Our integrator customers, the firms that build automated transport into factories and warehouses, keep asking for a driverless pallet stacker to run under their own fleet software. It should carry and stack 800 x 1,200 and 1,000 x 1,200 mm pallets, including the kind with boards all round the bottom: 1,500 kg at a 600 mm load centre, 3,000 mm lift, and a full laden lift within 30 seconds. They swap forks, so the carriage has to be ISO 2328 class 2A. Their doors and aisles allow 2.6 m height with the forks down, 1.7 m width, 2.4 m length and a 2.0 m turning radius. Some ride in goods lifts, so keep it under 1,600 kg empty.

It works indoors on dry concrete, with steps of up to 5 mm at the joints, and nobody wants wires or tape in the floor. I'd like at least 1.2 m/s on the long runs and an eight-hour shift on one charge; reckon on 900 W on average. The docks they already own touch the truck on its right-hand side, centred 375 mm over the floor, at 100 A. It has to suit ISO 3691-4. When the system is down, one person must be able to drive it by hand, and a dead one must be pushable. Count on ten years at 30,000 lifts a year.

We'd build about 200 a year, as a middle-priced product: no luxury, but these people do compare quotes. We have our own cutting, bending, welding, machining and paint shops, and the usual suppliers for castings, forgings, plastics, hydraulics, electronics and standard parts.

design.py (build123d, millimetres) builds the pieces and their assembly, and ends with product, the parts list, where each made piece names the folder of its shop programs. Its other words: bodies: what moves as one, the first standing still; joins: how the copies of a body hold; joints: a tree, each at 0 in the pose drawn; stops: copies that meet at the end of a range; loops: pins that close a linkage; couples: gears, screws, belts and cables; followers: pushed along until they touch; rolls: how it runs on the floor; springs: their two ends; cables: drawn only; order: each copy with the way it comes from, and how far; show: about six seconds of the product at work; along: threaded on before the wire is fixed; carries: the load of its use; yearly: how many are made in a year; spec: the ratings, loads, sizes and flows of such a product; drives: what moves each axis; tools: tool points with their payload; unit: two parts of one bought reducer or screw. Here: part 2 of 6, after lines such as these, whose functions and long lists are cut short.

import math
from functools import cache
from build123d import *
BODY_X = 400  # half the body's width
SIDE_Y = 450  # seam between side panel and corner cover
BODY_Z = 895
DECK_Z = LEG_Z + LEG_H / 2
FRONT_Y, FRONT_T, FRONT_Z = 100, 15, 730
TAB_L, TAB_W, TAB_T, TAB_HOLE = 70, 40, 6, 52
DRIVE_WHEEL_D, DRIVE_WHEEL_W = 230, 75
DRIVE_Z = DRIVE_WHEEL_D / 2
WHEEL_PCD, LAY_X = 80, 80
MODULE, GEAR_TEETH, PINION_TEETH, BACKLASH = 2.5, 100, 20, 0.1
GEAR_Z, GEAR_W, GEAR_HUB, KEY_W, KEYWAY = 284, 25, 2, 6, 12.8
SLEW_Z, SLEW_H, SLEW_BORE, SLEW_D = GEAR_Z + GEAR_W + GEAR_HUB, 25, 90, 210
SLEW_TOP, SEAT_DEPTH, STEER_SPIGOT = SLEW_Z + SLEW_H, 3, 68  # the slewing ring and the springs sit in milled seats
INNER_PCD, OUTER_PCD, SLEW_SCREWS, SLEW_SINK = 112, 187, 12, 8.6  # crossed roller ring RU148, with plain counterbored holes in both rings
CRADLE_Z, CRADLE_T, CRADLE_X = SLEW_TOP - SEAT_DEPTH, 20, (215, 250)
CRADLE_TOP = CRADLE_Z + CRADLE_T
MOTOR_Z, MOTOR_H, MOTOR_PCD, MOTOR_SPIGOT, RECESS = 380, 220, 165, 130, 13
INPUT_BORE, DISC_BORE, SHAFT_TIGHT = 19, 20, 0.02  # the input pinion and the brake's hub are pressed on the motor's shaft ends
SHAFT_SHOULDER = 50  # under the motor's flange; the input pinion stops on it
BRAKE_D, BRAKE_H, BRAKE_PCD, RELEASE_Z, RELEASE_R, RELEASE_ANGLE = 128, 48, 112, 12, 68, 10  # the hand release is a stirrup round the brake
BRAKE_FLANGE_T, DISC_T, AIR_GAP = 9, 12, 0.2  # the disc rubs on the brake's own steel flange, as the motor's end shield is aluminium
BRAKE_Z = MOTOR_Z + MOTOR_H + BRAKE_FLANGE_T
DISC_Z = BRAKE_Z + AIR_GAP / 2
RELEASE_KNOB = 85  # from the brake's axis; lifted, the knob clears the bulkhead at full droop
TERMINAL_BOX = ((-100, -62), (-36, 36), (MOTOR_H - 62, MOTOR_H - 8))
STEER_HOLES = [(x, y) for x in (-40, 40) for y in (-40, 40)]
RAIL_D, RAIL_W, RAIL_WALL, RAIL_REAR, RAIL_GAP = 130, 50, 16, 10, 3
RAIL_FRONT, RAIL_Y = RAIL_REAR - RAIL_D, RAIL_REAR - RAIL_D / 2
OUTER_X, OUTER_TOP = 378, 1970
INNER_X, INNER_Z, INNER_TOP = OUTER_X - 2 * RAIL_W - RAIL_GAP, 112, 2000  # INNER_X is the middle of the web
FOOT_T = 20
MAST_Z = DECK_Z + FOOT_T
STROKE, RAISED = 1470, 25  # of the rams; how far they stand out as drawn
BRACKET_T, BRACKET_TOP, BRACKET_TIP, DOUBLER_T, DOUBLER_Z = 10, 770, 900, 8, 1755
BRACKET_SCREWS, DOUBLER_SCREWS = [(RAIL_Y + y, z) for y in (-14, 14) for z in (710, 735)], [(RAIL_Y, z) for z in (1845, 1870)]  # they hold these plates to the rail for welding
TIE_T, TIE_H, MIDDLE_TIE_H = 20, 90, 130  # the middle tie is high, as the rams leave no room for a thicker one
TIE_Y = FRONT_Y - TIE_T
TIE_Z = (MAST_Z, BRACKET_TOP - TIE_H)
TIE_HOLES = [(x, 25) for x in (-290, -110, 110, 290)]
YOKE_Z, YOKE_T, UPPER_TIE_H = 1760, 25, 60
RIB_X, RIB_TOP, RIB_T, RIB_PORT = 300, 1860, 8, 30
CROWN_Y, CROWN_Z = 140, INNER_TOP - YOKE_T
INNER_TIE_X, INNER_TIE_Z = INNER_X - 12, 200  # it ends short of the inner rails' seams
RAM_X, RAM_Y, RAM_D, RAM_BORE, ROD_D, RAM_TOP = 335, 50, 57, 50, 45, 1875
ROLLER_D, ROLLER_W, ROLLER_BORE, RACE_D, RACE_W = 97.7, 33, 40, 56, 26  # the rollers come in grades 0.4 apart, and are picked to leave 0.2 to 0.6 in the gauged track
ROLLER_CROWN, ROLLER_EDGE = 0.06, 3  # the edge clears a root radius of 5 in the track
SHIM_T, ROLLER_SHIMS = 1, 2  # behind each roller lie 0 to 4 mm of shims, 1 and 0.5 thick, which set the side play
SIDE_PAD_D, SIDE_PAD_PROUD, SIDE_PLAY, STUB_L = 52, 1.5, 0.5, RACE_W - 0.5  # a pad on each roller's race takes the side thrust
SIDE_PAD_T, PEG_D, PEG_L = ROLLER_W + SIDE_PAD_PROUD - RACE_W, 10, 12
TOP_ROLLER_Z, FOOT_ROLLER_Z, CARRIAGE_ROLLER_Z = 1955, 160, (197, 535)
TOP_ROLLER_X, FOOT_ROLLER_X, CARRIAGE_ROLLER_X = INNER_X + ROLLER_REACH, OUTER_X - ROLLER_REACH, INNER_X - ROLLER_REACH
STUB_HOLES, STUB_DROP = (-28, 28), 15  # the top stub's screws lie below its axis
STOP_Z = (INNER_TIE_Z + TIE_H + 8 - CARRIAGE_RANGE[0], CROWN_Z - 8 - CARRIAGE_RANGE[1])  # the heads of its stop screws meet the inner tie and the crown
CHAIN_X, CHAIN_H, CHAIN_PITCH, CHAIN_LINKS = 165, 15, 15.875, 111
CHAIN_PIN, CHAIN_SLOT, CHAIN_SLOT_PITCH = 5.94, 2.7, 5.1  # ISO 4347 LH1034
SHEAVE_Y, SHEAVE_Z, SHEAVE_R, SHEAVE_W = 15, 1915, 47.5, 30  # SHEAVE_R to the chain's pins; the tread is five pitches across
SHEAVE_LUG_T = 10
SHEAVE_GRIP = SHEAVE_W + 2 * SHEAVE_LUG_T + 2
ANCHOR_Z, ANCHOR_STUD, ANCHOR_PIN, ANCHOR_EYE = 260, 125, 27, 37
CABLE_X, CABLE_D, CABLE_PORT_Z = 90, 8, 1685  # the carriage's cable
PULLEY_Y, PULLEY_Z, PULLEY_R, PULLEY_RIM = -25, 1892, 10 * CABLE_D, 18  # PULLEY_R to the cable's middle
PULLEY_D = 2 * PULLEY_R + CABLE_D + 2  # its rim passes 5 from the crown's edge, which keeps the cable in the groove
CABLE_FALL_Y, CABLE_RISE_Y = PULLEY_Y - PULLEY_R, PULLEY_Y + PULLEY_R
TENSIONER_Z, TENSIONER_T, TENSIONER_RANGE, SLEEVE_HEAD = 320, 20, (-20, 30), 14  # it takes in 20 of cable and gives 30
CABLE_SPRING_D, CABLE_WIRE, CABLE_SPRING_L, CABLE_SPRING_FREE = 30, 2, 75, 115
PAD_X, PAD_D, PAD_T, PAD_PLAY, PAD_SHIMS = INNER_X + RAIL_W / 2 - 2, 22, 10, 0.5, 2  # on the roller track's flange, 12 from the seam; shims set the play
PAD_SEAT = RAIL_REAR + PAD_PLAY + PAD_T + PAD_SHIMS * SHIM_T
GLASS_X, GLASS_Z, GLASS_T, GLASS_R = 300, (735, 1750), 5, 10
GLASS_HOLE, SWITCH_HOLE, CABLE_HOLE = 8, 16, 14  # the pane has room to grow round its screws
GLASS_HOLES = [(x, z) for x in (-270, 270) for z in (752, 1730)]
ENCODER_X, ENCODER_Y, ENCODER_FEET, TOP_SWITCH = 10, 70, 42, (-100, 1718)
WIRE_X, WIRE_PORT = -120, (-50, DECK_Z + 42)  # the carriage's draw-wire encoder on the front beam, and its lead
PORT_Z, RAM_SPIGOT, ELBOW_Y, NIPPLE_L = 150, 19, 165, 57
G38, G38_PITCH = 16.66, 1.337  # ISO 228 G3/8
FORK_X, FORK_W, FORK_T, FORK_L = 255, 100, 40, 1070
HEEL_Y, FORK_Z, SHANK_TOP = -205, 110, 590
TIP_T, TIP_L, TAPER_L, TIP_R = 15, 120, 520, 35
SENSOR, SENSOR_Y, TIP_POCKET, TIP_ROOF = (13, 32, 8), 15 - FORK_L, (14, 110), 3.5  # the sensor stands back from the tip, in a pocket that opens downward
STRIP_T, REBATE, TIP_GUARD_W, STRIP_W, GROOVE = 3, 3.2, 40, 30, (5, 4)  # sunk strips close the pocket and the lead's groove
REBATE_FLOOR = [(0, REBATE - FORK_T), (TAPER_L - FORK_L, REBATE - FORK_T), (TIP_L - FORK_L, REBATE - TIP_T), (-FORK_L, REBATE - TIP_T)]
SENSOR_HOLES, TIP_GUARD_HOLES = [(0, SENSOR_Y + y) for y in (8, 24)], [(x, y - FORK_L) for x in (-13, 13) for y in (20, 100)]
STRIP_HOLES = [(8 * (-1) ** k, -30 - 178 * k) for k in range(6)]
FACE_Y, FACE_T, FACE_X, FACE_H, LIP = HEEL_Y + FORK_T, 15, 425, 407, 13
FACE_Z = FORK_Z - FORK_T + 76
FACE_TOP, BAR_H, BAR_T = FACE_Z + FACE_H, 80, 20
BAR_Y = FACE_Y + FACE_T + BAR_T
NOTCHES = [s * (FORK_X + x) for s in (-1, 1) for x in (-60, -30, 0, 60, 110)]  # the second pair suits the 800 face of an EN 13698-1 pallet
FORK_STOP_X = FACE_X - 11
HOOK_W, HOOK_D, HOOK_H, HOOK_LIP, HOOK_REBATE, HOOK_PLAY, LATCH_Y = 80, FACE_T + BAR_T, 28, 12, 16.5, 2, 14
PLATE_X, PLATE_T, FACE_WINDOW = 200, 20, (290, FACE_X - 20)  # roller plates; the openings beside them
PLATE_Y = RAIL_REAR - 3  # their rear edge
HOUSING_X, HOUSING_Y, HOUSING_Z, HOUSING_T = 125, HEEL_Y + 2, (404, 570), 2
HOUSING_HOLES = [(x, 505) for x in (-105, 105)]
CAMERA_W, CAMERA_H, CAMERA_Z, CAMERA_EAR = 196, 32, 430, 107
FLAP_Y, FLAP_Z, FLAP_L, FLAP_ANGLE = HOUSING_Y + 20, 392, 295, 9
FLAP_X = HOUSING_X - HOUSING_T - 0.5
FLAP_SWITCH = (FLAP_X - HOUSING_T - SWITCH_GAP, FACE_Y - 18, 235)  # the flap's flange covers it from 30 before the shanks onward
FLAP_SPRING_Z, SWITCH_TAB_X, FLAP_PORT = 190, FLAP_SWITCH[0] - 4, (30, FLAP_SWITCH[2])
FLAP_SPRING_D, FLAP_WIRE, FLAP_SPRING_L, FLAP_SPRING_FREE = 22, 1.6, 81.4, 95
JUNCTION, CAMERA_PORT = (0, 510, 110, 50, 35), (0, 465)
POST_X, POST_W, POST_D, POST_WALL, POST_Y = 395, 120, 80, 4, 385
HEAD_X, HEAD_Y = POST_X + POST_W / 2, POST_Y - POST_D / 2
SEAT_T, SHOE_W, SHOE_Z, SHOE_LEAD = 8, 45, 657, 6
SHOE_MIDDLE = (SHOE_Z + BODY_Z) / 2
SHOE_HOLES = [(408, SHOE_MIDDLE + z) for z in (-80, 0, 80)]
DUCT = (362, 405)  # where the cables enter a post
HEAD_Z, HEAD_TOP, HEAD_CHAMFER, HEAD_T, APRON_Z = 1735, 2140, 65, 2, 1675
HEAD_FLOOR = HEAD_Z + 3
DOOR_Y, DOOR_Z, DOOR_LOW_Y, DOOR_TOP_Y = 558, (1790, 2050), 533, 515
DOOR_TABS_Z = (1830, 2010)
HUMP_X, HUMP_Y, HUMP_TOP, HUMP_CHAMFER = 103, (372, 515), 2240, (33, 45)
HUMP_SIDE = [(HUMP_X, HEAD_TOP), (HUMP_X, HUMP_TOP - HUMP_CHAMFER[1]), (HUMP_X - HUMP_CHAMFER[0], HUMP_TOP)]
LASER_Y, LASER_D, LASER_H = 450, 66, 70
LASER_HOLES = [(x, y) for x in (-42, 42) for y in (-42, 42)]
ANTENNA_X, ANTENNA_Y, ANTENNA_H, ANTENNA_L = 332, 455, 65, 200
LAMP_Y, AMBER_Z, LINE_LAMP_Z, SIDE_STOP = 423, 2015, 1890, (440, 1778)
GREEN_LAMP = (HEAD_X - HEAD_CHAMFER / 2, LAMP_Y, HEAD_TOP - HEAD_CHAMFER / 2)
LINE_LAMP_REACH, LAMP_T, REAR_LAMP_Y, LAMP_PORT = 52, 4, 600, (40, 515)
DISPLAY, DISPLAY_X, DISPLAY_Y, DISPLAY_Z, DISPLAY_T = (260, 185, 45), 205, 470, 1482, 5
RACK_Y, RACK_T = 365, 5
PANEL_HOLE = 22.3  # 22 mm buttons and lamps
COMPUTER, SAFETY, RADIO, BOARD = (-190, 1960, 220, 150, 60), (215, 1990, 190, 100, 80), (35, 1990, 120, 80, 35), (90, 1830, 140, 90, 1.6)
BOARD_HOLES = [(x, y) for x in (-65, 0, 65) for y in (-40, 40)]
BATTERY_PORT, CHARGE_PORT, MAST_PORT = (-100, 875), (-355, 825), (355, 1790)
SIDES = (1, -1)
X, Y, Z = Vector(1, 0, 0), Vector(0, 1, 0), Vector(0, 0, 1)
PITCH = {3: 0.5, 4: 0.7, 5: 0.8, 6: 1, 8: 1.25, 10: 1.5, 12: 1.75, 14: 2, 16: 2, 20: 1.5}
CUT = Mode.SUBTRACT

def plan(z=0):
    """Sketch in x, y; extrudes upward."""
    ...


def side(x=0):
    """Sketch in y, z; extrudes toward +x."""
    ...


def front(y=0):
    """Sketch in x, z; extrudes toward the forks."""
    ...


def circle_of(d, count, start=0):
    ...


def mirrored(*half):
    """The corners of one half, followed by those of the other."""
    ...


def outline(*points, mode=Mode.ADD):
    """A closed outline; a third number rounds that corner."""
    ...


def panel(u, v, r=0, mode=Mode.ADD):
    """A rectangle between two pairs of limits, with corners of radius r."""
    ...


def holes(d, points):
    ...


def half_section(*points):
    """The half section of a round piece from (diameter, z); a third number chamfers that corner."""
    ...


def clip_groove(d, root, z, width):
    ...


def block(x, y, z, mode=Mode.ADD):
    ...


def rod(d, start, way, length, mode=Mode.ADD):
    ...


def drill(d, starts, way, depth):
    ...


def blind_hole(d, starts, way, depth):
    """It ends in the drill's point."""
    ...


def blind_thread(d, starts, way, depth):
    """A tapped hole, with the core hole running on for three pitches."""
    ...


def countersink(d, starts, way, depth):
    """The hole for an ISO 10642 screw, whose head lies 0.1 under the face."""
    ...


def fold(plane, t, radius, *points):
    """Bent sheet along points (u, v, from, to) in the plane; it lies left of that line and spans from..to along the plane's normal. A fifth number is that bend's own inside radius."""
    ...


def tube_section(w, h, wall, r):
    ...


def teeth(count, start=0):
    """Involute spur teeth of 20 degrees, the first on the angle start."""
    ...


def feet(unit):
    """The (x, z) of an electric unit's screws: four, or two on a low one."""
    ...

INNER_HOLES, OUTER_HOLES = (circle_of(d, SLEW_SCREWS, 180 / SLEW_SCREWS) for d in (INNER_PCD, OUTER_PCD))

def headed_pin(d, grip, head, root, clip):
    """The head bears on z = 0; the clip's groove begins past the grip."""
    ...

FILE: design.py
@cache
def make_pinion(cut=True):
    with BuildPart() as pinion:
        with BuildSketch():
            teeth(PINION_TEETH, 180 / PINION_TEETH) if cut else Circle(MODULE * (PINION_TEETH + 2) / 2)
            holes(20, [(0, 0)])
            if cut:
                panel((0, KEYWAY), (-KEY_W / 2, KEY_W / 2), mode=CUT)  # DIN 6885 keyway
        extrude(amount=GEAR_W)
    return pinion.part


def make_motor_adaptor():
    """Origin on the slewing ring's upper face; IEC flange, spigot 130, M10 on 165."""
    top = MOTOR_Z - SLEW_TOP
    with BuildPart() as adaptor:
        with BuildSketch(Plane.XZ):
            half_section((50, -4, 1), (SLEW_BORE - 0.04, -4, 1), (SLEW_BORE - 0.04, 0), (135, 0, 1), (135, top - 20), (190, top - 20, 1), (190, top, 1), (MOTOR_SPIGOT + 0.04, top, 1), (MOTOR_SPIGOT + 0.04, top - RECESS), (50, top - RECESS, 1))
        revolve(axis=Axis.Z)
        drill(9, [(x, y, 0) for x, y in INNER_HOLES], Z, top)
        drill(10, [(x, y, top) for x, y in circle_of(MOTOR_PCD, 4, 45)], -Z, 20)
        for way in (X, -X, Y, -Y):
            blind_hole(14.5, [way * 95 + Z * (top - 10)], -way, 20)  # for the bar that sets a dead truck's wheel straight
    return adaptor.part


def make_slewing_inner():
    with BuildPart() as inner:
        with BuildSketch(Plane.XZ):
            half_section((SLEW_BORE, 0, 1), (147, 0), (147, 7), (158, SLEW_H / 2), (147, SLEW_H - 7), (147, SLEW_H), (SLEW_BORE, SLEW_H, 1))
        revolve(axis=Axis.Z)
        drill(9, [(x, y, 0) for x, y in INNER_HOLES], Z, SLEW_H)
        drill(14, [(x, y, 0) for x, y in INNER_HOLES], Z, SLEW_SINK)
    return inner.part


def make_slewing_outer():
    with BuildPart() as outer:
        with BuildSketch(Plane.XZ):
            half_section((147.2, 0), (SLEW_D, 0, 1), (SLEW_D, SLEW_H, 1), (147.2, SLEW_H), (147.2, SLEW_H - 7), (158.2, SLEW_H / 2), (147.2, 7))
        revolve(axis=Axis.Z)
        drill(9, [(x, y, 0) for x, y in OUTER_HOLES], Z, SLEW_H)
        drill(14, [(x, y, 0) for x, y in OUTER_HOLES], Z, SLEW_SINK)
    return outer.part


def make_gearbox_case():
    with BuildPart() as case:
        rod(168, (44, 0, DRIVE_Z), X, 68)
        block((44, 112), (-45, 45), (DRIVE_Z, 240))
        rod(140, (0, 0, 235), Z, GEAR_Z - 235)
        rod(150, (LAY_X, 0, 235), Z, 29)
        rod(SLEW_BORE, (0, 0, GEAR_Z), Z, 40)
        drill(36.1, [(0, 0, 258)], Z, 70)
        drill(26, [(0, 0, 241.8)], Z, 17)
        drill(138, [(LAY_X, 0, 241.8)], Z, 14.4)
        drill(30.1, [(LAY_X, 0, 180)], Z, 62)
        drill(148, [(54.8, 0, DRIVE_Z)], X, 43)
        drill(45.1, [(44, 0, DRIVE_Z)], X, 62.2)
        drill(8, [(x, y, GEAR_Z) for x, y in INNER_HOLES], -Z, 22)
    return case.part


def make_gearbox_input():
    """It comes loose with the gearbox, and goes in on the motor's shaft. The gears are drawn at their pitch faces."""
    top = MOTOR_Z - SHAFT_SHOULDER
    floor = top - 38
    with BuildPart() as pinion:
        with BuildSketch(Plane.XZ):
            half_section((0, 242), (23.5, 242, 1), (23.5, 258.2), (36, 258.2, 1), (36, top), (INPUT_BORE, top, 0.5), (INPUT_BORE, floor), (0, floor))
        revolve(axis=Axis.Z)
        block((7, 10), (-8, 8), (floor, top - 2))  # drive flat
    return pinion.part


def make_gearbox_lay_shaft():
    with BuildPart() as shaft:
        with BuildSketch(Plane.XZ):
            half_section((0, 165), (19, 165), (27, 185), (27, 189), (30, 189), (30, 242), (135.5, 242), (135.5, 256), (0, 256))
        revolve(axis=Axis.Z)
    return shaft.part


def make_gearbox_output():
    """Its z is the wheel's axis."""
    with BuildPart() as shaft:
        with BuildSketch(Plane.XZ):
            half_section((0, 4), (50, 4, 1), (50, 20), (110, 20), (110, 42), (45, 42), (45, 55), (140, 55), (140, 66), (100, 70), (45, 70), (45, 106), (0, 106))
        revolve(axis=Axis.Z)
        drill(12, [(x, y, 20) for x, y in circle_of(WHEEL_PCD, 5)], Z, 22)
    return shaft.part


def make_drive_hub():
    w = DRIVE_WHEEL_W / 2
    with BuildPart() as hub:
        with BuildSketch(Plane.XZ):
            half_section((50.05, 0), (150, 0), (165, -w), (190, -w), (190, w), (165, w), (150, 20), (50.05, 20, 1))
        revolve(axis=Axis.Z)
        drill(13.5, [(x, y, 0) for x, y in circle_of(WHEEL_PCD, 5)], Z, 20)
    return hub.part


def make_drive_tyre():
    w = DRIVE_WHEEL_W / 2
    with BuildPart() as tyre:
        with BuildSketch(Plane.XZ):
            half_section((190, -w), (DRIVE_WHEEL_D, -w, 5), (DRIVE_WHEEL_D, w, 5), (190, w))
        revolve(axis=Axis.Z)
    return tyre.part


def make_traction_motor():
    """Origin on its flange."""
    with BuildPart() as motor:
        with BuildSketch(Plane.XZ):
            half_section((25.1, -3.5), (MOTOR_SPIGOT, -3.5, 1), (MOTOR_SPIGOT, 0), (190, 0), (190, 12), (140, 12), (140, MOTOR_H, 3), (25.1, MOTOR_H), (25.1, MOTOR_H - 29.8), (81, MOTOR_H - 29.8), (81, 29.8), (25.1, 29.8))
        revolve(axis=Axis.Z)
        with Locations((0, 0, MOTOR_H / 2)), PolarLocations(70, 24, 7.5):
            Box(8, 7, MOTOR_H - 70, mode=CUT)  # cooling ribs
        block(*TERMINAL_BOX)
        drill(11, [(x, y, 0) for x, y in circle_of(MOTOR_PCD, 4, 45)], Z, 12)
        drill(6, [(x, y, MOTOR_H) for x, y in circle_of(BRAKE_PCD, 3, 30)], -Z, 16)
    return motor.part


def make_traction_rotor():
    top, seat, lower, upper = BRAKE_Z + BRAKE_H - MOTOR_Z, DISC_Z - MOTOR_Z, INPUT_BORE + SHAFT_TIGHT, DISC_BORE + SHAFT_TIGHT
    with BuildPart() as rotor:
        with BuildSketch(Plane.XZ):
            half_section((0, -85), (lower, -85, 1), (lower, -SHAFT_SHOULDER), (25, -SHAFT_SHOULDER), (25, 30), (80, 30), (80, MOTOR_H - 30), (25, MOTOR_H - 30), (25, seat), (upper, seat), (upper, top, 1), (0, top))
        revolve(axis=Axis.Z)
        block((7, 10), (-10, 10), (-85, -SHAFT_SHOULDER - 1), CUT)
        block((8, 11), (-10, 10), (seat, top), CUT)
    return rotor.part


def make_brake_flange():
    with BuildPart() as flange:
        with BuildSketch():
            Circle(BRAKE_D / 2)
            holes(45, [(0, 0)])
            holes(6.6, circle_of(BRAKE_PCD, 3, 30))
        extrude(amount=BRAKE_FLANGE_T)
    return flange.part


def make_brake():
    with BuildPart() as brake:
        with BuildSketch(Plane.XZ):
            half_section((96, 0), (BRAKE_D, 0), (BRAKE_D, BRAKE_H, 2), (30, BRAKE_H), (30, DISC_T + AIR_GAP), (96, DISC_T + AIR_GAP))
        revolve(axis=Axis.Z)
        drill(6.6, [(x, y, 0) for x, y in circle_of(BRAKE_PCD, 3, 30)], Z, BRAKE_H)
        drill(4, [(s * 28, 0, BRAKE_H) for s in SIDES], -Z, 12)
        for s in SIDES:
            rod(8, (s * 60, 0, RELEASE_Z), s * X, RELEASE_R - 55)
    return brake.part


def make_brake_lever():
    """Origin on its trunnions. Lifted, it latches past centre and holds the brake open, so that a dead truck can be pushed."""
    with BuildPart() as lever:
        with BuildSketch(plan(-8)):
            Circle(RELEASE_R + 4)
            holes(2 * RELEASE_R, [(0, 0)])
            panel((-80, 80), (-80, -8), mode=CUT)
        extrude(amount=16)
        rod(10, (0, RELEASE_R + 2, 0), Y, RELEASE_KNOB - RELEASE_R - 2)
        with Locations((0, RELEASE_KNOB, 0)):
            Sphere(9)
        drill(8.1, [(-80, 0, 0)], X, 160)
    return lever.part


def make_brake_disc():
    with BuildPart() as disc:
        rod(94, (0, 0, 0), Z, DISC_T)
        drill(DISC_BORE, [(0, 0, 0)], Z, DISC_T)
        block((8, 11), (-7, 7), (0, DISC_T))
    return disc.part


def make_motor_encoder():
    with BuildPart() as encoder:
        with BuildSketch():
            SlotOverall(68, 14)
            holes(4.5, [(s * 28, 0) for s in SIDES])
        extrude(amount=3)
        rod(44, (0, 0, 0), Z, 20)
        drill(24, [(0, 0, 0)], Z, 5)
    return encoder.part


def make_encoder_magnet():
    with BuildPart() as magnet:
        rod(10, (0, 0, 0), Z, 3)
    return magnet.part


def make_steering_motor():
    """Origin on its flange."""
    with BuildPart() as motor:
        with BuildSketch():
            RectangleRounded(100, 100, 8)
            holes(9, STEER_HOLES)
        extrude(amount=12)
        rod(STEER_SPIGOT - 0.03, (0, 0, 0), -Z, CRADLE_T - 2)
        rod(56, (0, 0, 0), -Z, 42)
        rod(84, (0, 0, 12), Z, 85)
        with BuildSketch(plan(97)):
            RectangleRounded(76, 76, 14)
        extrude(amount=105)
        rod(64, (0, 0, 202), Z, 25)  # absolute encoder
        block((-14, 14), (-52, -38), (165, 195))  # plugs
        drill(25.1, [(0, 0, -42)], Z, 62.2)
    return motor.part


def make_steering_shaft():
    shoulder = GEAR_Z + GEAR_W - CRADLE_TOP
    with BuildPart() as shaft:
        with BuildSketch(Plane.XZ):
            half_section((0, shoulder - GEAR_W - 5), (19.98, shoulder - GEAR_W - 5, 1), *clip_groove(19.98, 19, shoulder - GEAR_W - 1.3, 1.3), (19.98, shoulder), (25, shoulder), (25, 20), (0, 20))
        revolve(axis=Axis.Z)
        with BuildSketch(side(6.5)), Locations((0, shoulder - GEAR_W / 2)):
            SlotOverall(20, 6, rotation=90)
        extrude(amount=6, mode=CUT)
    return shaft.part


def make_key():
    with BuildPart() as key:
        with BuildSketch(side(6.5)):
            SlotOverall(20, 6, rotation=90)
        extrude(amount=6)
    return key.part


# Mast

def rail_section():
    """A channel with its back on y = 0, open toward +y. Each mast is straightened after welding, to 0.5 in a metre, and its tracks are gauged."""
    panel((-RAIL_D / 2, RAIL_D / 2), (0, RAIL_W))
    panel((RAIL_WALL - RAIL_D / 2, RAIL_D / 2 - RAIL_WALL), (RAIL_WALL, RAIL_W), mode=CUT)


@cache
def make_outer_rail():
    with BuildPart() as rail:
        with BuildSketch():
            rail_section()
        extrude(amount=OUTER_TOP - DECK_Z)
        drill(13, [(y, 0, TOP_ROLLER_Z - STUB_DROP - DECK_Z) for y in STUB_HOLES], Y, RAIL_WALL)
        drill(8, [(y - RAIL_Y, 0, z - DECK_Z) for y, z in BRACKET_SCREWS + DOUBLER_SCREWS], Y, RAIL_WALL)
    return rail.part


@cache
def make_carriage_track():
    """With the roller track welded to its back it forms the inner rail's H section; both seams are ground flush"""
    with BuildPart() as rail:
        with BuildSketch():
            rail_section()
        extrude(amount=INNER_TOP - INNER_Z)
    return rail.part


@cache
def make_roller_track():
    with BuildPart() as rail:
        with BuildSketch():
            rail_section()
        extrude(amount=INNER_TOP - INNER_Z)
        drill(24.25, [(0, 0, FOOT_ROLLER_Z - INNER_Z)], Y, RAIL_WALL)
    return rail.part


@cache
def make_mast_foot():
    """Behind the outer rail, under the ram; the inner rail comes down in front of it."""
    flange = OUTER_X - RAIL_W
    with BuildPart() as foot:
        with BuildSketch(plan(-FOOT_T / 2)):
            outline((OUTER_X, RAIL_REAR), (OUTER_X, FRONT_Y), (RAM_X - 45, FRONT_Y), (RAM_X - 45, RAIL_REAR + 4), (flange, RAIL_REAR + 4), (flange + 4, RAIL_REAR))
            holes(30.5, [(RAM_X, RAM_Y)])
        extrude(amount=FOOT_T)
        drill(8, [(RAM_X - 45, RAM_Y, 0)], X, 45)
    return foot.part


@cache
def make_mast_bracket():
    """It runs out to a tip on the rail's neutral axis, so that no weld ends where the rail is most stressed"""
    with BuildPart() as bracket:
        with BuildSketch(side(-BRACKET_T / 2)):
            outline((RAIL_FRONT + 4, DECK_Z), (FRONT_Y, DECK_Z), (FRONT_Y, BRACKET_TOP), (RAIL_REAR + 10, BRACKET_TOP, 40), (RAIL_Y, BRACKET_TIP, 12), (RAIL_FRONT + 4, BRACKET_TOP - 20, 40))
            holes(9, BRACKET_SCREWS)
        extrude(amount=BRACKET_T)
    return bracket.part


@cache
def make_mast_doubler():
    with BuildPart() as doubler:
        with BuildSketch(side(-DOUBLER_T / 2)):
            outline((RAIL_FRONT + 4, DOUBLER_Z), (TIE_Y - 8, DOUBLER_Z), (TIE_Y - 8, YOKE_Z + YOKE_T + 8), (RAIL_REAR, YOKE_Z + 70, 20), (RAIL_REAR, OUTER_TOP), (RAIL_FRONT + 4, OUTER_TOP))
            holes(13, [(RAIL_Y + y, TOP_ROLLER_Z - STUB_DROP) for y in STUB_HOLES])
            holes(9, DOUBLER_SCREWS)
        extrude(amount=DOUBLER_T)
    return doubler.part


def mast_tie(z, height, *drilled):
    with BuildPart() as tie:
        with BuildSketch(front()):
            panel((-OUTER_X, OUTER_X), (z, z + height))
            for d, points in drilled:
                holes(d, points)
        extrude(amount=TIE_T)
    return tie.part


def make_lower_tie():
    return mast_tie(TIE_Z[0], TIE_H, (15.5, [(x, TIE_Z[0] + h) for x, h in TIE_HOLES]), (24, [(0, PORT_Z)]), (20, [WIRE_PORT]), (6, [(s * 26, PORT_Z + 12) for s in SIDES]))


def make_middle_tie():
    return mast_tie(BRACKET_TOP - MIDDLE_TIE_H, MIDDLE_TIE_H, (15.5, [(x, TIE_Z[1] + h) for x, h in TIE_HOLES]), (6, GLASS_HOLES[0::2]))


def make_upper_tie():
    return mast_tie(YOKE_Z - UPPER_TIE_H, UPPER_TIE_H, (6, GLASS_HOLES[1::2]), (12, [TOP_SWITCH]))


def make_mast_yoke():
    """Holds the rams upright and carries the fixed ends of chains and cable; the inner tie passes in front of it."""
    flange, pad, gap = OUTER_X - RAIL_W, PAD_X + PAD_D / 2 + 2, RAIL_REAR + TIE_T + 3
    with BuildPart() as yoke:
        with BuildSketch():
            outline(*mirrored((OUTER_X, FRONT_Y), (OUTER_X, RAIL_REAR), (flange + 3, RAIL_REAR), (flange, RAIL_REAR + 3), (pad, RAIL_REAR + 3), (pad, PAD_SEAT), (INNER_X, PAD_SEAT), (INNER_X, gap)))
            holes(RAM_D + 0.6, [(s * RAM_X, RAM_Y) for s in SIDES])
            holes(17, [(s * CHAIN_X, SHEAVE_Y + SHEAVE_R) for s in SIDES])
            holes(16, [(CABLE_X, CABLE_RISE_Y)])
            holes(5, [(ENCODER_X + s * ENCODER_FEET, ENCODER_Y) for s in SIDES])
        extrude(amount=YOKE_T)
        blind_thread(5, [(s * PAD_X, PAD_SEAT, YOKE_T / 2) for s in SIDES], Y, 14)
    return yoke.part


def make_yoke_rib():
    with BuildPart() as rib:
        with BuildSketch(front()):
            outline(*mirrored((RIB_X, YOKE_Z + 5), (RIB_X, RIB_TOP, 25)))
            holes(RIB_PORT, [(CABLE_X, YOKE_Z + YOKE_T + RIB_PORT / 2 - 3)])  # the height encoder's lead
        extrude(amount=RIB_T)
    return rib.part


@cache
def make_wear_pad():
    with BuildPart() as pad:
        with BuildSketch(Plane.XZ):
            half_section((5.5, 0), (PAD_D, 0, 0.5), (PAD_D, PAD_T, 1.5), (10, PAD_T), (10, PAD_T - 6.5), (5.5, PAD_T - 6.5))
        revolve(axis=Axis.Z)
    return pad.part


@cache
def make_pad_shim():
    return ring(5.5, PAD_D, SHIM_T)


def make_crown():
    """The inner mast's top tie: the rams push on it and the sheaves hang from it."""
    edge = INNER_X + RAIL_W
    with BuildPart() as crown:
        with BuildSketch():
            outline(*mirrored((OUTER_X - 4, CROWN_Y, 30), (OUTER_X - 4, RAIL_REAR + 8, 10), (edge, RAIL_REAR + 8), (edge, RAIL_REAR)))
            holes(17.5, [(s * RAM_X, RAM_Y) for s in SIDES])
            holes(6, [(ENCODER_X, ENCODER_Y)])
        extrude(amount=YOKE_T)
    return crown.part


def make_inner_tie():
    with BuildPart() as tie:
        with BuildSketch(front()):
            panel((-INNER_TIE_X, INNER_TIE_X), (0, TIE_H))
        extrude(amount=TIE_T)
    return tie.part


@cache
def make_sheave_lug():
    rise = CROWN_Z - SHEAVE_Z
    with BuildPart() as lug:
        with BuildSketch(side(-SHEAVE_LUG_T / 2)):
            outline((-28, -28, 24), (24, -28, 24), (70, rise), (RAIL_REAR - SHEAVE_Y, rise), (-28, 24, 20))
            holes(25, [(0, 0)])
        extrude(amount=SHEAVE_LUG_T)
    return lug.part


@cache
def make_sheave():
    w, tread = SHEAVE_W / 2, 2 * SHEAVE_R - CHAIN_H
    with BuildPart() as sheave:
        with BuildSketch(Plane.XZ):
            half_section((28, -w, 0.5), (tread + 14, -w, 1), (tread + 14, 4 - w), (tread, 4 - w), (tread, w - 4), (tread + 14, w - 4), (tread + 14, w, 1), (28, w, 0.5))
        revolve(axis=Axis.Z)
    return sheave.part


@cache
def make_sheave_pin():
    half = [*clip_groove(24.96, 23.9, SHEAVE_GRIP / 2 + 0.2, 1.3), (24.96, SHEAVE_GRIP / 2 + 4.5, 0.8), (0, SHEAVE_GRIP / 2 + 4.5)]
    with BuildPart() as pin:
        with BuildSketch(Plane.XZ):
            half_section(*[(d, -z, *c) for d, z, *c in reversed(half)], *half)
        revolve(axis=Axis.Z)
    return pin.part


@cache
def make_pulley_lug():
    """Hangs from the crown's front edge, clear of the way by which the sheaves' pins come out"""
    back, rise = RAIL_REAR - PULLEY_Y, CROWN_Z - PULLEY_Z
    with BuildPart() as lug:
        with BuildSketch(side(-SHEAVE_LUG_T / 2)):
            outline((-24, -24, 22), (24, -24, 22), (24, rise - 20), (back, rise), (back, rise + YOKE_T - 8), (0, rise + YOKE_T - 8, 15), (-24, 20, 30))
            holes(25, [(0, 0)])
        extrude(amount=SHEAVE_LUG_T)
    return lug.part


def make_cable_pulley(grooved=True):
    """Runs dry on its pin"""
    w, rim, root = SHEAVE_W / 2, PULLEY_RIM / 2, PULLEY_R - CABLE_D / 2
    with BuildPart() as pulley:
        with BuildSketch(Plane.XZ):
            half_section((25.2, -w, 0.5), (45, -w), (57, -rim), (PULLEY_D, -rim, 1), (PULLEY_D, rim, 1), (57, rim), (45, w), (25.2, w, 0.5))
            if grooved:
                with Locations((root + 15, 0)):
                    SlotOverall(30, CABLE_D + 1, mode=CUT)
        revolve(axis=Axis.Z)
    return pulley.part


def roller_stub(z, *root):
    """From its root to a shoulder at z. Shims and roller are pushed on, and the side pad's peg into its end; a puller takes them off again."""
    end = z + STUB_L
    with BuildPart() as stub:
        with BuildSketch(Plane.XZ):
            half_section(*root, (50, z, 0.5), (ROLLER_BORE + 0.01, z), (ROLLER_BORE + 0.01, end, 1), (0, end))
        revolve(axis=Axis.Z)
        blind_hole(PEG_D, [(0, 0, end)], -Z, PEG_L + 2)
    return stub.part


@cache
def make_foot_stub():
    return roller_stub(FOOT_ROLLER_X - INNER_X - RAIL_WALL, (0, -10), (24, -10, 1), (24, 0), (50, 0))


@cache
def make_top_stub():
    """Its base is set against the outer rail's front flange, which takes the load; the chamfer clears the rail's root radii"""
    base, shoulder = RAIL_D - 2 * RAIL_WALL - 1, OUTER_X - RAIL_WALL - TOP_ROLLER_X
    with BuildPart() as stub:
        add(roller_stub(shoulder, (0, 0), (base, 0, 5), (base, shoulder - 1.5, 0.5), (50, shoulder - 1.5)))
        drill(12, [(STUB_DROP, y, 0) for y in STUB_HOLES], Z, shoulder)
    return stub.part


@cache
def make_carriage_stub():
    return roller_stub(CARRIAGE_ROLLER_X - PLATE_X - PLATE_T, (0, -PLATE_T - 10), (40, -PLATE_T - 10, 1), (40, 0), (50, 0))

@cache
def make_side_pad():
    """Bears on the roller's race and slides on the track's web, so that the roller's shims move it too"""
    with BuildPart() as pad:
        with BuildSketch(Plane.XZ):
            half_section((0, -PEG_L), (PEG_D + 0.08, -PEG_L, 1), (PEG_D + 0.08, 0), (SIDE_PAD_D, 0, 0.5), (SIDE_PAD_D, SIDE_PAD_T, 1), (0, SIDE_PAD_T))
        revolve(axis=Axis.Z)
    return pad.part


@cache
def make_roller_tyre():
    """The tread is crowned, so that it does not run on its edge when the flange gives."""
    bore, middle, r, nose = RACE_D / 2 + 0.05, RACE_W / 2, ROLLER_D / 2 - ROLLER_CROWN, ROLLER_W - ROLLER_EDGE
    with BuildPart() as tyre:
        with BuildSketch(Plane.XZ):
            with BuildLine():
                Polyline((r - ROLLER_EDGE, ROLLER_W), (bore, ROLLER_W), (bore, middle + 4), (bore + 3, middle), (bore, middle - 4), (bore, 0), (r - 1, 0), (r, 1))
                SagittaArc((r, 1), (r, nose), -ROLLER_CROWN)
                RadiusArc((r, nose), (r - ROLLER_EDGE, ROLLER_W), -ROLLER_EDGE)
            make_face()
        revolve(axis=Axis.Z)
    return tyre.part


@cache
def make_roller_race():
    middle = RACE_W / 2
    with BuildPart() as race:
        with BuildSketch(Plane.XZ):
            half_section((ROLLER_BORE, 0, 1), (RACE_D, 0), (RACE_D, middle - 4), (RACE_D + 6, middle), (RACE_D, middle + 4), (RACE_D, RACE_W), (ROLLER_BORE, RACE_W, 1))
        revolve(axis=Axis.Z)
    return race.part


@cache
def make_ram_barrel():
    """Origin on the mast's foot; the G3/8 port points to -x."""
    top, low = RAM_TOP - MAST_Z, RAM_TOP - MAST_Z - 90 - STROKE - 40
    with BuildPart() as barrel:
        with BuildSketch(Plane.XZ):
            half_section((0, -RAM_SPIGOT), (30, -RAM_SPIGOT, 1), (30, 0), (RAM_D, 0, 1), (RAM_D, top, 2), (ROD_D + 0.1, top), (ROD_D + 0.1, top - 90), (RAM_BORE, top - 90), (RAM_BORE, low), (20, low), (20, 36), (0, 36))
        revolve(axis=Axis.Z)
        drill(16, [(0, 0, PORT_Z - MAST_Z)], -X, RAM_D)
        drill(8.5, [(-15, 0, -FOOT_T / 2)], X, 7)  # for the retaining screw
    return barrel.part


@cache
def make_ram_rod():
    """Origin at its upper end. The guide ring on its foot ends the stroke both ways."""
    ring_top = RAM_TOP - 90 - STROKE + RAISED - CROWN_Z
    with BuildPart() as piston:
        with BuildSketch(Plane.XZ):
            half_section((0, ring_top - 40), (RAM_BORE - 0.1, ring_top - 40, 1), (RAM_BORE - 0.1, ring_top), (ROD_D, ring_top), (ROD_D, 0, 1), (16, 0), (16, -32), (0, -32))
        revolve(axis=Axis.Z)
    return piston.part


@cache
def make_chain_anchor():
    """Origin on its shoulder. The chain's three inner plates lie between four fingers, so that the pin is in sixfold shear."""
    with BuildPart() as anchor:
        with BuildSketch(side(-14)):
            outline((-10, 0), (10, 0), (10, ANCHOR_EYE, 9), (-10, ANCHOR_EYE, 9))
        extrude(amount=28)
        with Locations(*[(k * CHAIN_SLOT_PITCH, 0, ANCHOR_PIN + 1) for k in (-1, 0, 1)]):
            Box(CHAIN_SLOT, 22, 20, mode=CUT)
        rod(CHAIN_PIN, (-16, 0, ANCHOR_PIN), X, 32)
        rod(16, (0, 0, 0), -Z, ANCHOR_STUD)
    return anchor.part


def make_distributor():
    """Tee with a flow limiter, G3/8; origin on the lower tie. Its nipple reaches through tie and front wall to where a spanner has room"""
    with BuildPart() as tee:
        block((-36, 36), (-36, 0), (-20, 20))
        rod(20, (0, 0, 0), Y, NIPPLE_L - 14)
        rod(G38, (0, 0, 0), Y, NIPPLE_L)
        drill(G38, [(-36, -22, -4)], X, 72)
        drill(9, [(0, -22, 0)], Y, NIPPLE_L + 22)
        drill(6.6, [(s * 26, 0, 12) for s in SIDES], -Y, 36)
    return tee.part


def make_hose_elbow():
    """Swivel nut, bend and ferrule; origin on the nipple's end, along whose z it leaves toward +x"""
    reach = ELBOW_Y - TIE_Y - NIPPLE_L
    with BuildPart() as elbow:
        with BuildSketch(plan(-11)):
            RegularPolygon(11, 6, major_radius=False)
        extrude(amount=19)
        with BuildLine(Plane.XZ) as path:
            FilletPolyline((0, 8), (0, reach), (30, reach), radius=16)
        with BuildSketch(plan(8)):
            Circle(7)
        sweep(path=path.wire())
        rod(24, (30, 0, reach), X, 35)
        drill(G38, [(0, 0, 0)], -Z, 11)
    return elbow.part


def make_mast_guard():
    with BuildPart() as pane:
        with BuildSketch(front()):
            panel((-GLASS_X, GLASS_X), GLASS_Z, GLASS_R)
            holes(GLASS_HOLE, GLASS_HOLES)
            holes(SWITCH_HOLE, [TOP_SWITCH])
            holes(CABLE_HOLE, [(CABLE_X, CABLE_PORT_Z)])
        extrude(amount=GLASS_T)
    return pane.part


@cache
def make_height_encoder():
    with BuildPart() as encoder:
        with BuildSketch():
            RectangleRounded(98, 48, 5)
            holes(5.5, [(s * ENCODER_FEET, 0) for s in SIDES])
        extrude(amount=4)
        with BuildSketch(front(24)):
            outline(*mirrored((34, 4), (34, 76, 22)))
        extrude(amount=48)
        rod(40, (0, 24, 42), Y, 26)
        rod(12, (0, 0, 76), Z, 14)  # wire outlet
    return encoder.part


@cache
def make_proximity_switch(length=62):
    """M12 x 1 body; origin on its sensing face."""
    with BuildPart() as switch:
        rod(12, (0, 0, 0), Z, length)
        rod(9, (0, 0, length), Z, 6)
    return switch.part


@cache
def make_switch_nut():
    with BuildPart() as lock_nut:
        with BuildSketch():
            RegularPolygon(8.5, 6, major_radius=False)
            holes(12, [(0, 0)])
        extrude(amount=4)
    return lock_nut.part


# Carriage and forks

def make_carriage_frame():
    """The lips are 15 thick and square, from stock plate"""
    with BuildPart() as frame:
        with BuildSketch(front()):
            panel((-FACE_X, FACE_X), (FACE_Z, FACE_TOP), 3)
            for s in SIDES:
                panel([s * x for x in FACE_WINDOW], (FACE_Z + BAR_H, FACE_TOP - BAR_H), 8, CUT)
            with Locations(*[(x, FACE_TOP) for x in NOTCHES]):
                Rectangle(16, 2 * LIP, mode=CUT)
            holes(8, HOUSING_HOLES)
            holes(FLAP_SPRING_D + 1, [(0, FLAP_SPRING_Z)])
            holes(14, [FLAP_PORT])
            holes(16, [CAMERA_PORT])
        extrude(amount=FACE_T)
        blind_thread(8, [(s * FORK_STOP_X, -FACE_T / 2, FACE_TOP) for s in SIDES], -Z, 15)
    return frame.part


def make_switch_tab():
    _, y, z = FLAP_SWITCH
    with BuildPart() as tab:
        with BuildSketch(side()):
            outline((FACE_Y, z - 18), (FACE_Y, z + 18), (y - 13, z + 18, 8), (y - 13, z - 18, 8))
            holes(12, [(y, z)])
        extrude(amount=-TAB_T)
    return tab.part


def carriage_bar(z, *tapped):
    with BuildPart() as bar:
        with BuildSketch(front()):
            panel((8 - FACE_X, FACE_X - 8), (z, z + BAR_H - LIP - 7))
            if tapped:
                holes(5, tapped)
        extrude(amount=BAR_T)
    return bar.part


def make_upper_bar():
    return carriage_bar(FACE_TOP - BAR_H + 7, *feet(JUNCTION))


def make_lower_bar():
    return carriage_bar(FACE_Z + LIP)


@cache
def make_roller_plate():
    """Its rear edge takes the stop screws."""
    top = CARRIAGE_ROLLER_Z[1] + 45
    with BuildPart() as plate:
        with BuildSketch(side(-PLATE_T / 2)):
            outline((BAR_Y, FACE_Z + LIP), (PLATE_Y, FACE_Z + LIP, 20), (PLATE_Y, top, 20), (RAIL_Y - 35, top, 30), (BAR_Y + 10, FACE_TOP - LIP), (BAR_Y, FACE_TOP - LIP))
            holes(40.4, [(RAIL_Y, z) for z in CARRIAGE_ROLLER_Z])
        extrude(amount=PLATE_T)
        blind_thread(10, [(0, PLATE_Y, z) for z in STOP_Z], -Y, 18)
    return plate.part


@cache
def make_anchor_block():
    """Origin on the chain's anchor. One side's block also holds the draw wire"""
    wire = -WIRE_X - CHAIN_X
    with BuildPart() as lug:
        with BuildSketch():
            outline((PLATE_X - CHAIN_X, -40), (PLATE_X - CHAIN_X, 24), (wire - 16, 24, 16), (wire - 16, -16, 16))
            holes(17.5, [(0, 0)])
            holes(6, [(wire, 0)])
        extrude(amount=YOKE_T / 2, both=True)
    return lug.part


def make_tensioner_lug():
    """Origin on the cable"""
    back = FACE_Y + FACE_T - CABLE_FALL_Y
    with BuildPart() as lug:
        with BuildSketch():
            outline(*mirrored((22, back), (22, 22, 15)))
            holes(20.25, [(0, 0)])
        extrude(amount=TENSIONER_T)
    return lug.part


def make_tensioner_sleeve():
    """Origin on its spring's seat. The cable runs through it to a gland in its head; the shoulder and a circlip end its travel"""
    shoulder, groove = CABLE_SPRING_L - TENSIONER_RANGE[1], CABLE_SPRING_L + TENSIONER_T - TENSIONER_RANGE[0]
    with BuildPart() as sleeve:
        with BuildSketch(Plane.XZ):
            half_section((14.5, -SLEEVE_HEAD), (32, -SLEEVE_HEAD, 1), (32, 0), (24, 0), (24, shoulder), (19.9, shoulder), *clip_groove(19.9, 19, groove, 1.3), (19.9, groove + 6, 0.8), (14.5, groove + 6))
        revolve(axis=Axis.Z)
        drill(16, [(0, 0, -SLEEVE_HEAD)], Z, 11)
    return sleeve.part


def make_tensioner_spring():
    return ring(CABLE_SPRING_D - 2 * CABLE_WIRE, CABLE_SPRING_D, CABLE_SPRING_L)


def under_fork(x, y, out=0):
    """A place on the floor of the blade's rebate, or so far out from it, and the way out."""
    a, b = next((Vector(x, *p), Vector(x, *q)) for p, q in zip(REBATE_FLOOR, REBATE_FLOOR[1:]) if y >= q[0])
    way = X.cross(b - a).normalized()
    return a + (b - a) * ((y - a.Y) / (b.Y - a.Y)) + way * out, way


@cache
def make_fork():
    """Origin in the heel. Forged in one piece and proof loaded by the fork works, with hooks to ISO 2328 class 2A."""
    upper, lower = FACE_TOP - FORK_Z, FACE_Z - HOOK_PLAY - FORK_Z
    with BuildPart() as fork:
        with BuildSketch(side(-FORK_W / 2)):
            outline((0, SHANK_TOP - FORK_Z), (0, 0, 20), (-FORK_L, 0), (-FORK_L, -TIP_T), (TIP_L - FORK_L, -TIP_T), (TAPER_L - FORK_L, -FORK_T), (FORK_T, -FORK_T, 35), (FORK_T, SHANK_TOP - FORK_Z))
        extrude(amount=FORK_W)
        fillet(fork.edges().filter_by(Axis.Z).group_by(Axis.Y)[0], TIP_R)
        with BuildSketch(side(-HOOK_W / 2)):
            for z, s in ((upper, 1), (lower, -1)):
                outline(*[(FORK_T + y, z + s * h, *r) for y, h, *r in ((0, 0), (HOOK_REBATE, 0), (HOOK_REBATE, -HOOK_LIP), (HOOK_D, -HOOK_LIP, 3), (HOOK_D, HOOK_H, 3), (0, HOOK_H))[::s]])
        extrude(amount=HOOK_W)
        drill(20, [(0, FORK_T + LATCH_Y, upper + HOOK_H)], -Z, HOOK_H + 1)
        drill(20 - PITCH[20], [(0, FORK_T + LATCH_Y, upper)], -Z, HOOK_LIP)
        block((-TIP_GUARD_W / 2 - 0.25, TIP_GUARD_W / 2 + 0.25), (-FORK_L, TIP_L - FORK_L), (-TIP_T, REBATE - TIP_T), CUT)
        block((-TIP_POCKET[0] / 2, TIP_POCKET[0] / 2), (-FORK_L, TIP_POCKET[1] - FORK_L), (-TIP_T, -TIP_ROOF), CUT)
        for width, depth, end in ((STRIP_W + 0.5, 0, 0), (GROOVE[0], GROOVE[1], FORK_T)):
            with BuildSketch(side(-width / 2)):
                outline((end, -FORK_T), (end, REBATE + depth - FORK_T), *[(y, z + depth) for y, z in REBATE_FLOOR[1:]], (-FORK_L, -FORK_T))
            extrude(amount=width, mode=CUT)
        for hole in TIP_GUARD_HOLES + STRIP_HOLES:
            spot, way = under_fork(*hole)
            drill(4, [spot], -way, 7)
    return fork.part


@cache
def make_fork_latch():
    """Origin on the hook's upper face."""
    with BuildPart() as latch:
        with BuildSketch(Plane.XZ):
            half_section((0, -HOOK_H - 10), (15, -HOOK_H - 10, 1.5), (15, -HOOK_H + 4), (20, -HOOK_H + 4), (20, 0), (25, 0), (25, 8), (14, 8), (14, 14), (25, 16), (25, 24, 3), (0, 24))
        revolve(axis=Axis.Z)
    return latch.part


@cache
def make_tip_sensor():
    """Stands on its guard; its lead plugs in at the back"""
    (w, length, h), floor = SENSOR, REBATE - TIP_T
    with BuildPart() as sensor:
        block((-w / 2, w / 2), (SENSOR_Y, SENSOR_Y + length), (floor, floor + h))
        rod(6.5, (0, SENSOR_Y + length, floor + h / 2), Y, 26)  # M5 plug
        drill(3, [(x, y, floor) for x, y in SENSOR_HOLES], Z, 6)
    return sensor.part


@cache
def make_tip_guard(drilled=True):
    low = REBATE - TIP_T - STRIP_T
    with BuildPart() as guard:
        with BuildSketch(plan(low)):
            panel((-TIP_GUARD_W / 2, TIP_GUARD_W / 2), (3 - FORK_L, TIP_L - FORK_L - 0.5), 5)
        extrude(amount=STRIP_T)
        if drilled:
            countersink(4, [(x, y, low) for x, y in TIP_GUARD_HOLES], Z, STRIP_T)
            countersink(3, [(x, y, low) for x, y in SENSOR_HOLES], Z, STRIP_T)
    return guard.part


@cache
def make_groove_cover(drilled=True):
    """Follows the blade's taper"""
    span, heel = (-STRIP_W / 2, STRIP_W / 2), REBATE_FLOOR[0]
    with BuildPart() as cover:
        fold(side(), STRIP_T, STRIP_T, (heel[0] - 2, heel[1], *span), *[(y, z, *span) for y, z in REBATE_FLOOR[1:3]])
        for hole in STRIP_HOLES if drilled else ():
            spot, way = under_fork(*hole, STRIP_T)
            countersink(4, [spot], -way, STRIP_T)
    return cover.part


def make_camera_housing():
    t, (low, high), span = HOUSING_T, HOUSING_Z, HOUSING_X - 3 * HOUSING_T
    cheek = [(HOUSING_X, FACE_Y, FLAP_Z - 14, high - 2 * t), (HOUSING_X, HOUSING_Y + 6, FLAP_Z - 14, high - 2 * t), (HOUSING_X, HOUSING_Y + 6, low, high - 2 * t), (HOUSING_X, HOUSING_Y, low, high - 2 * t)]
    with BuildPart() as housing:
        fold(plan(), t, t, *mirrored(*cheek)[::-1])
        fold(side(), t, t, (FACE_Y, high, -span, span), (HOUSING_Y, high, -span, span), (HOUSING_Y, high - 10, -span, span))
        block((-CAMERA_W / 2 - 0.5, CAMERA_W / 2 + 0.5), (HOUSING_Y, HOUSING_Y + t), (CAMERA_Z - CAMERA_H / 2 - 0.5, CAMERA_Z + CAMERA_H / 2 + 0.5), CUT)
        drill(9, [(x, HOUSING_Y, z) for x, z in HOUSING_HOLES], Y, t)
        drill(4.5, [(s * CAMERA_EAR, HOUSING_Y, CAMERA_Z) for s in SIDES], Y, t)
        drill(8.2, [(-HOUSING_X, FLAP_Y, FLAP_Z)], X, 2 * HOUSING_X)
    return housing.part


@cache
def make_housing_spacer():
    return ring(8.4, 16, FACE_Y - HOUSING_Y - HOUSING_T)


def make_pallet_camera():
    """Origin behind the housing's front; it looks along -y."""
    with BuildPart() as camera:
        block((-CAMERA_W / 2, CAMERA_W / 2), (-HOUSING_T, 28), (-CAMERA_H / 2, CAMERA_H / 2))
        block((-CAMERA_EAR - 6, CAMERA_EAR + 6), (0, 8), (-8, 8))
        drill(4, [(s * CAMERA_EAR, 0, 0) for s in SIDES], Y, 8)
        drill(14, [(x, -HOUSING_T, 0) for x in (-45, 0, 45)], Y, 3)
    return camera.part


def make_pallet_flap():
    """Origin on its pivot, hanging straight. Its tails stop it on the carriage's frame when it is free, its flanges when a pallet presses it."""
    t, half, nose, back = HOUSING_T, FLAP_X, HOUSING_Y - FLAP_Y, FACE_Y - FLAP_Y
    tail = (back - 95 * math.sin(math.radians(FLAP_ANGLE))) / math.cos(math.radians(FLAP_ANGLE))
    flange = [(half, back, -FLAP_L, -10), (half, tail, -FLAP_L, 95), (half, nose + 8, -FLAP_L, 95), (half, nose + 8, -FLAP_L, 6), (half, nose, -FLAP_L, 6)]
    with BuildPart() as flap:
        fold(plan(), t, t, *mirrored(*flange)[::-1])
        drill(8.2, [(-half, 0, 0)], X, 2 * half)
    return flap.part


@cache
def make_flap_pin():
    return headed_pin(8, 2 * HOUSING_T + 0.5, 12, 7, 0.95)


def make_spring_peg():
    with BuildPart() as peg:
        with BuildSketch(Plane.XZ):
            half_section((0, 0), (17, 0), (17, 10, 3), (0, 10))
        revolve(axis=Axis.Z)
    return peg.part


def make_flap_spring():
    return ring(FLAP_SPRING_D - 2 * FLAP_WIRE, FLAP_SPRING_D, FLAP_SPRING_L)


# Sensor portal

@cache
def make_post_shoe():
    """The lower chamfer leads it over the side panel; the upper one takes the weld to the seat."""
    end = BODY_Z - SHOE_MIDDLE
    with BuildPart() as shoe:
        with BuildSketch():
            RectangleRounded(SHOE_W, POST_D, 3)
        extrude(amount=end, both=True)
        with BuildSketch(front(POST_D / 2)), Locations(*[(-SHOE_W / 2, s * end) for s in SIDES]):
            RegularPolygon(SHOE_LEAD, 4)
        extrude(amount=POST_D, mode=CUT)
        blind_thread(10, [(-SHOE_W / 2, y - POST_Y, z - SHOE_MIDDLE) for y, z in SHOE_HOLES], X, 20)
    return shoe.part


@cache
def make_shoe_shim():
    """Slotted, so that it slides in from the front with the screws started"""
    with BuildPart() as shim:
        with BuildSketch(side(-SHIM_T / 2)):
            panel((HEAD_Y, HEAD_Y + POST_D), (SHOE_Z + SHOE_LEAD, BODY_Z - SHOE_LEAD), 3)
            with Locations(*[(y + 20, z) for y, z in SHOE_HOLES]):
                SlotCenterToCenter(40, 11, mode=CUT)
        extrude(amount=SHIM_T)
    return shim.part


@cache
def make_post_seat():
    with BuildPart() as seat:
        with BuildSketch(plan(-SEAT_T / 2)):
            outline((HEAD_X - POST_W, HEAD_Y, 6), (HEAD_X, HEAD_Y, 6), (HEAD_X, HEAD_Y + POST_D, 6), (BODY_X, HEAD_Y + POST_D), (BODY_X, SIDE_Y), (HEAD_X - POST_W, SIDE_Y))
            holes(30, [DUCT])
        extrude(amount=SEAT_T)
    return seat.part


def post(display):
    with BuildPart() as tube:
        with BuildSketch():
            tube_section(POST_W, POST_D, POST_WALL, 2 * POST_WALL)
        extrude(amount=HEAD_Z - BODY_Z - SEAT_T)
        if display:
            drill(14, [(-30, POST_D / 2, DISPLAY_Z - 65 - BODY_Z - SEAT_T)], -Y, POST_WALL)
    return tube.part


def make_left_post():
    return post(True)


def make_right_post():
    return post(False)


def make_head_floor():
    with BuildPart() as floor:
        with BuildSketch():
            panel((-HEAD_X, HEAD_X), (HEAD_Y, DOOR_LOW_Y))
            holes(44, [(s * POST_X, POST_Y) for s in SIDES])
            holes(5.5, [(0, y) for y in (470, 510)])
            holes(12, [LAMP_PORT])
            with Locations((-190, 470)), GridLocations(20, 0, 10, 1):
                SlotOverall(60, 6, rotation=90, mode=CUT)  # air inlet
        extrude(amount=HEAD_FLOOR - HEAD_Z)
    return floor.part


def make_head_front():
    inside = POST_X - POST_W / 2
    with BuildPart() as plate:
        with BuildSketch(front()):
            outline(*mirrored((inside - 55, APRON_Z), (inside, APRON_Z - 55), (HEAD_X, APRON_Z - 55), (HEAD_X, HEAD_TOP - HEAD_CHAMFER, 4), (HEAD_X - HEAD_CHAMFER, HEAD_TOP, 4)))
            holes(30, [MAST_PORT])  # cables from the mast
        extrude(amount=3)
    return plate.part


def door_edge(z):
    """The y of the head's rear above the door's upper bend."""
    return DOOR_Y - (DOOR_Y - DOOR_TOP_Y) * (z - DOOR_Z[1]) / (HEAD_TOP - DOOR_Z[1])


def make_head_shell():
    eave = HEAD_TOP - HEAD_CHAMFER
    wall = [(HEAD_X, HEAD_FLOOR, HEAD_Y, DOOR_LOW_Y), (HEAD_X, DOOR_Z[0], HEAD_Y, DOOR_Y), (HEAD_X, DOOR_Z[1], HEAD_Y, DOOR_Y), (HEAD_X, eave, HEAD_Y, door_edge(eave)), (HEAD_X - HEAD_CHAMFER, HEAD_TOP, HEAD_Y, DOOR_TOP_Y)]
    with BuildPart() as shell:
        fold(front(), HEAD_T, HEAD_T, *mirrored(*[(x, z, -far, -near) for x, z, near, far in wall]))
        for s in SIDES:
            drill(PANEL_HOLE, [(s * HEAD_X, LAMP_Y, AMBER_Z), (s * HEAD_X, *SIDE_STOP)], -s * X, HEAD_T)
            drill(5.5, [(s * HEAD_X, LAMP_Y + y, LINE_LAMP_Z + 28) for y in (-18, 18)], -s * X, HEAD_T)
            drill(12, [(s * HEAD_X, LAMP_Y, LINE_LAMP_Z - 22)], -s * X, HEAD_T)
            drill(PANEL_HOLE, [(s * GREEN_LAMP[0], *GREEN_LAMP[1:])], Vector(-s, 0, -1).normalized(), HEAD_T)
            drill(8.3, [(s * ANTENNA_X, ANTENNA_Y, HEAD_TOP)], -Z, HEAD_T)
        block((-56, 56), (LASER_Y - 54, LASER_Y + 54), (HEAD_TOP - HEAD_T, HEAD_TOP), CUT)
    return shell.part


def make_head_door():
    half, t = HEAD_X - HEAD_T - 1, HEAD_T
    eave, top = HEAD_TOP - HEAD_CHAMFER - 2, HEAD_TOP - t - 1
    with BuildPart() as door:
        fold(side(), t, t, (DOOR_LOW_Y + 1, HEAD_FLOOR + 1, -half, half), (DOOR_Y, DOOR_Z[0], -half, half), (DOOR_Y, DOOR_Z[1], -half, half), (door_edge(eave), eave, -half, half),
             (door_edge(top), top, top - eave - half, half - top + eave))
        drill(6.6, [(s * (HEAD_X - t - TAB_HOLE), DOOR_Y, z) for s in SIDES for z in DOOR_TABS_Z], -Y, t)
        with BuildSketch(front(DOOR_Y)), Locations((-190, 1990)), GridLocations(20, 0, 10, 1):
            SlotOverall(60, 6, rotation=90)  # air outlet
        extrude(amount=t, mode=CUT)
    return door.part


def make_rack_plate():
    with BuildPart() as rack:
        with BuildSketch(front()):
            panel((-330, 330), (HEAD_FLOOR, 2070))
            holes(5, [p for unit in (COMPUTER, SAFETY, RADIO) for p in feet(unit)])
            holes(3, [(BOARD[0] + x, BOARD[1] + z) for x, z in BOARD_HOLES])
        extrude(amount=RACK_T)
    return rack.part


def make_hump():
    with BuildPart() as hump:
        fold(front(), HEAD_T, HEAD_T, *mirrored(*[(x, z, HEAD_T - HUMP_Y[1], -HUMP_Y[0] - HEAD_T) for x, z in HUMP_SIDE]))
        drill(LASER_D + 8, [(0, LASER_Y, HUMP_TOP)], -Z, HEAD_T)
        drill(5.5, [(x, LASER_Y + y, HUMP_TOP) for x, y in LASER_HOLES], -Z, HEAD_T)
    return hump.part


@cache
def make_hump_end():
    with BuildPart() as end:
        with BuildSketch(front()):
            outline(*mirrored(HUMP_SIDE[0], *[(*p, 2 * HEAD_T) for p in HUMP_SIDE[1:]]))
        extrude(amount=HEAD_T)
    return end.part


def make_laser_base():
    """Origin under the hump's roof."""
    with BuildPart() as base:
        with BuildSketch():
            RectangleRounded(104, 104, 10)
        extrude(amount=-62)
        drill(5, [(x, y, 0) for x, y in LASER_HOLES], -Z, 12)
    return base.part


def make_laser_head():
    with BuildPart() as head:
        with BuildSketch(Plane.XZ):
            half_section((0, 0), (LASER_D, 0), (LASER_D, 14), (LASER_D - 8, 20), (LASER_D - 4, LASER_H - 10), (LASER_D + 6, LASER_H - 6), (LASER_D + 6, LASER_H, 2), (0, LASER_H))
        revolve(axis=Axis.Z)
    return head.part
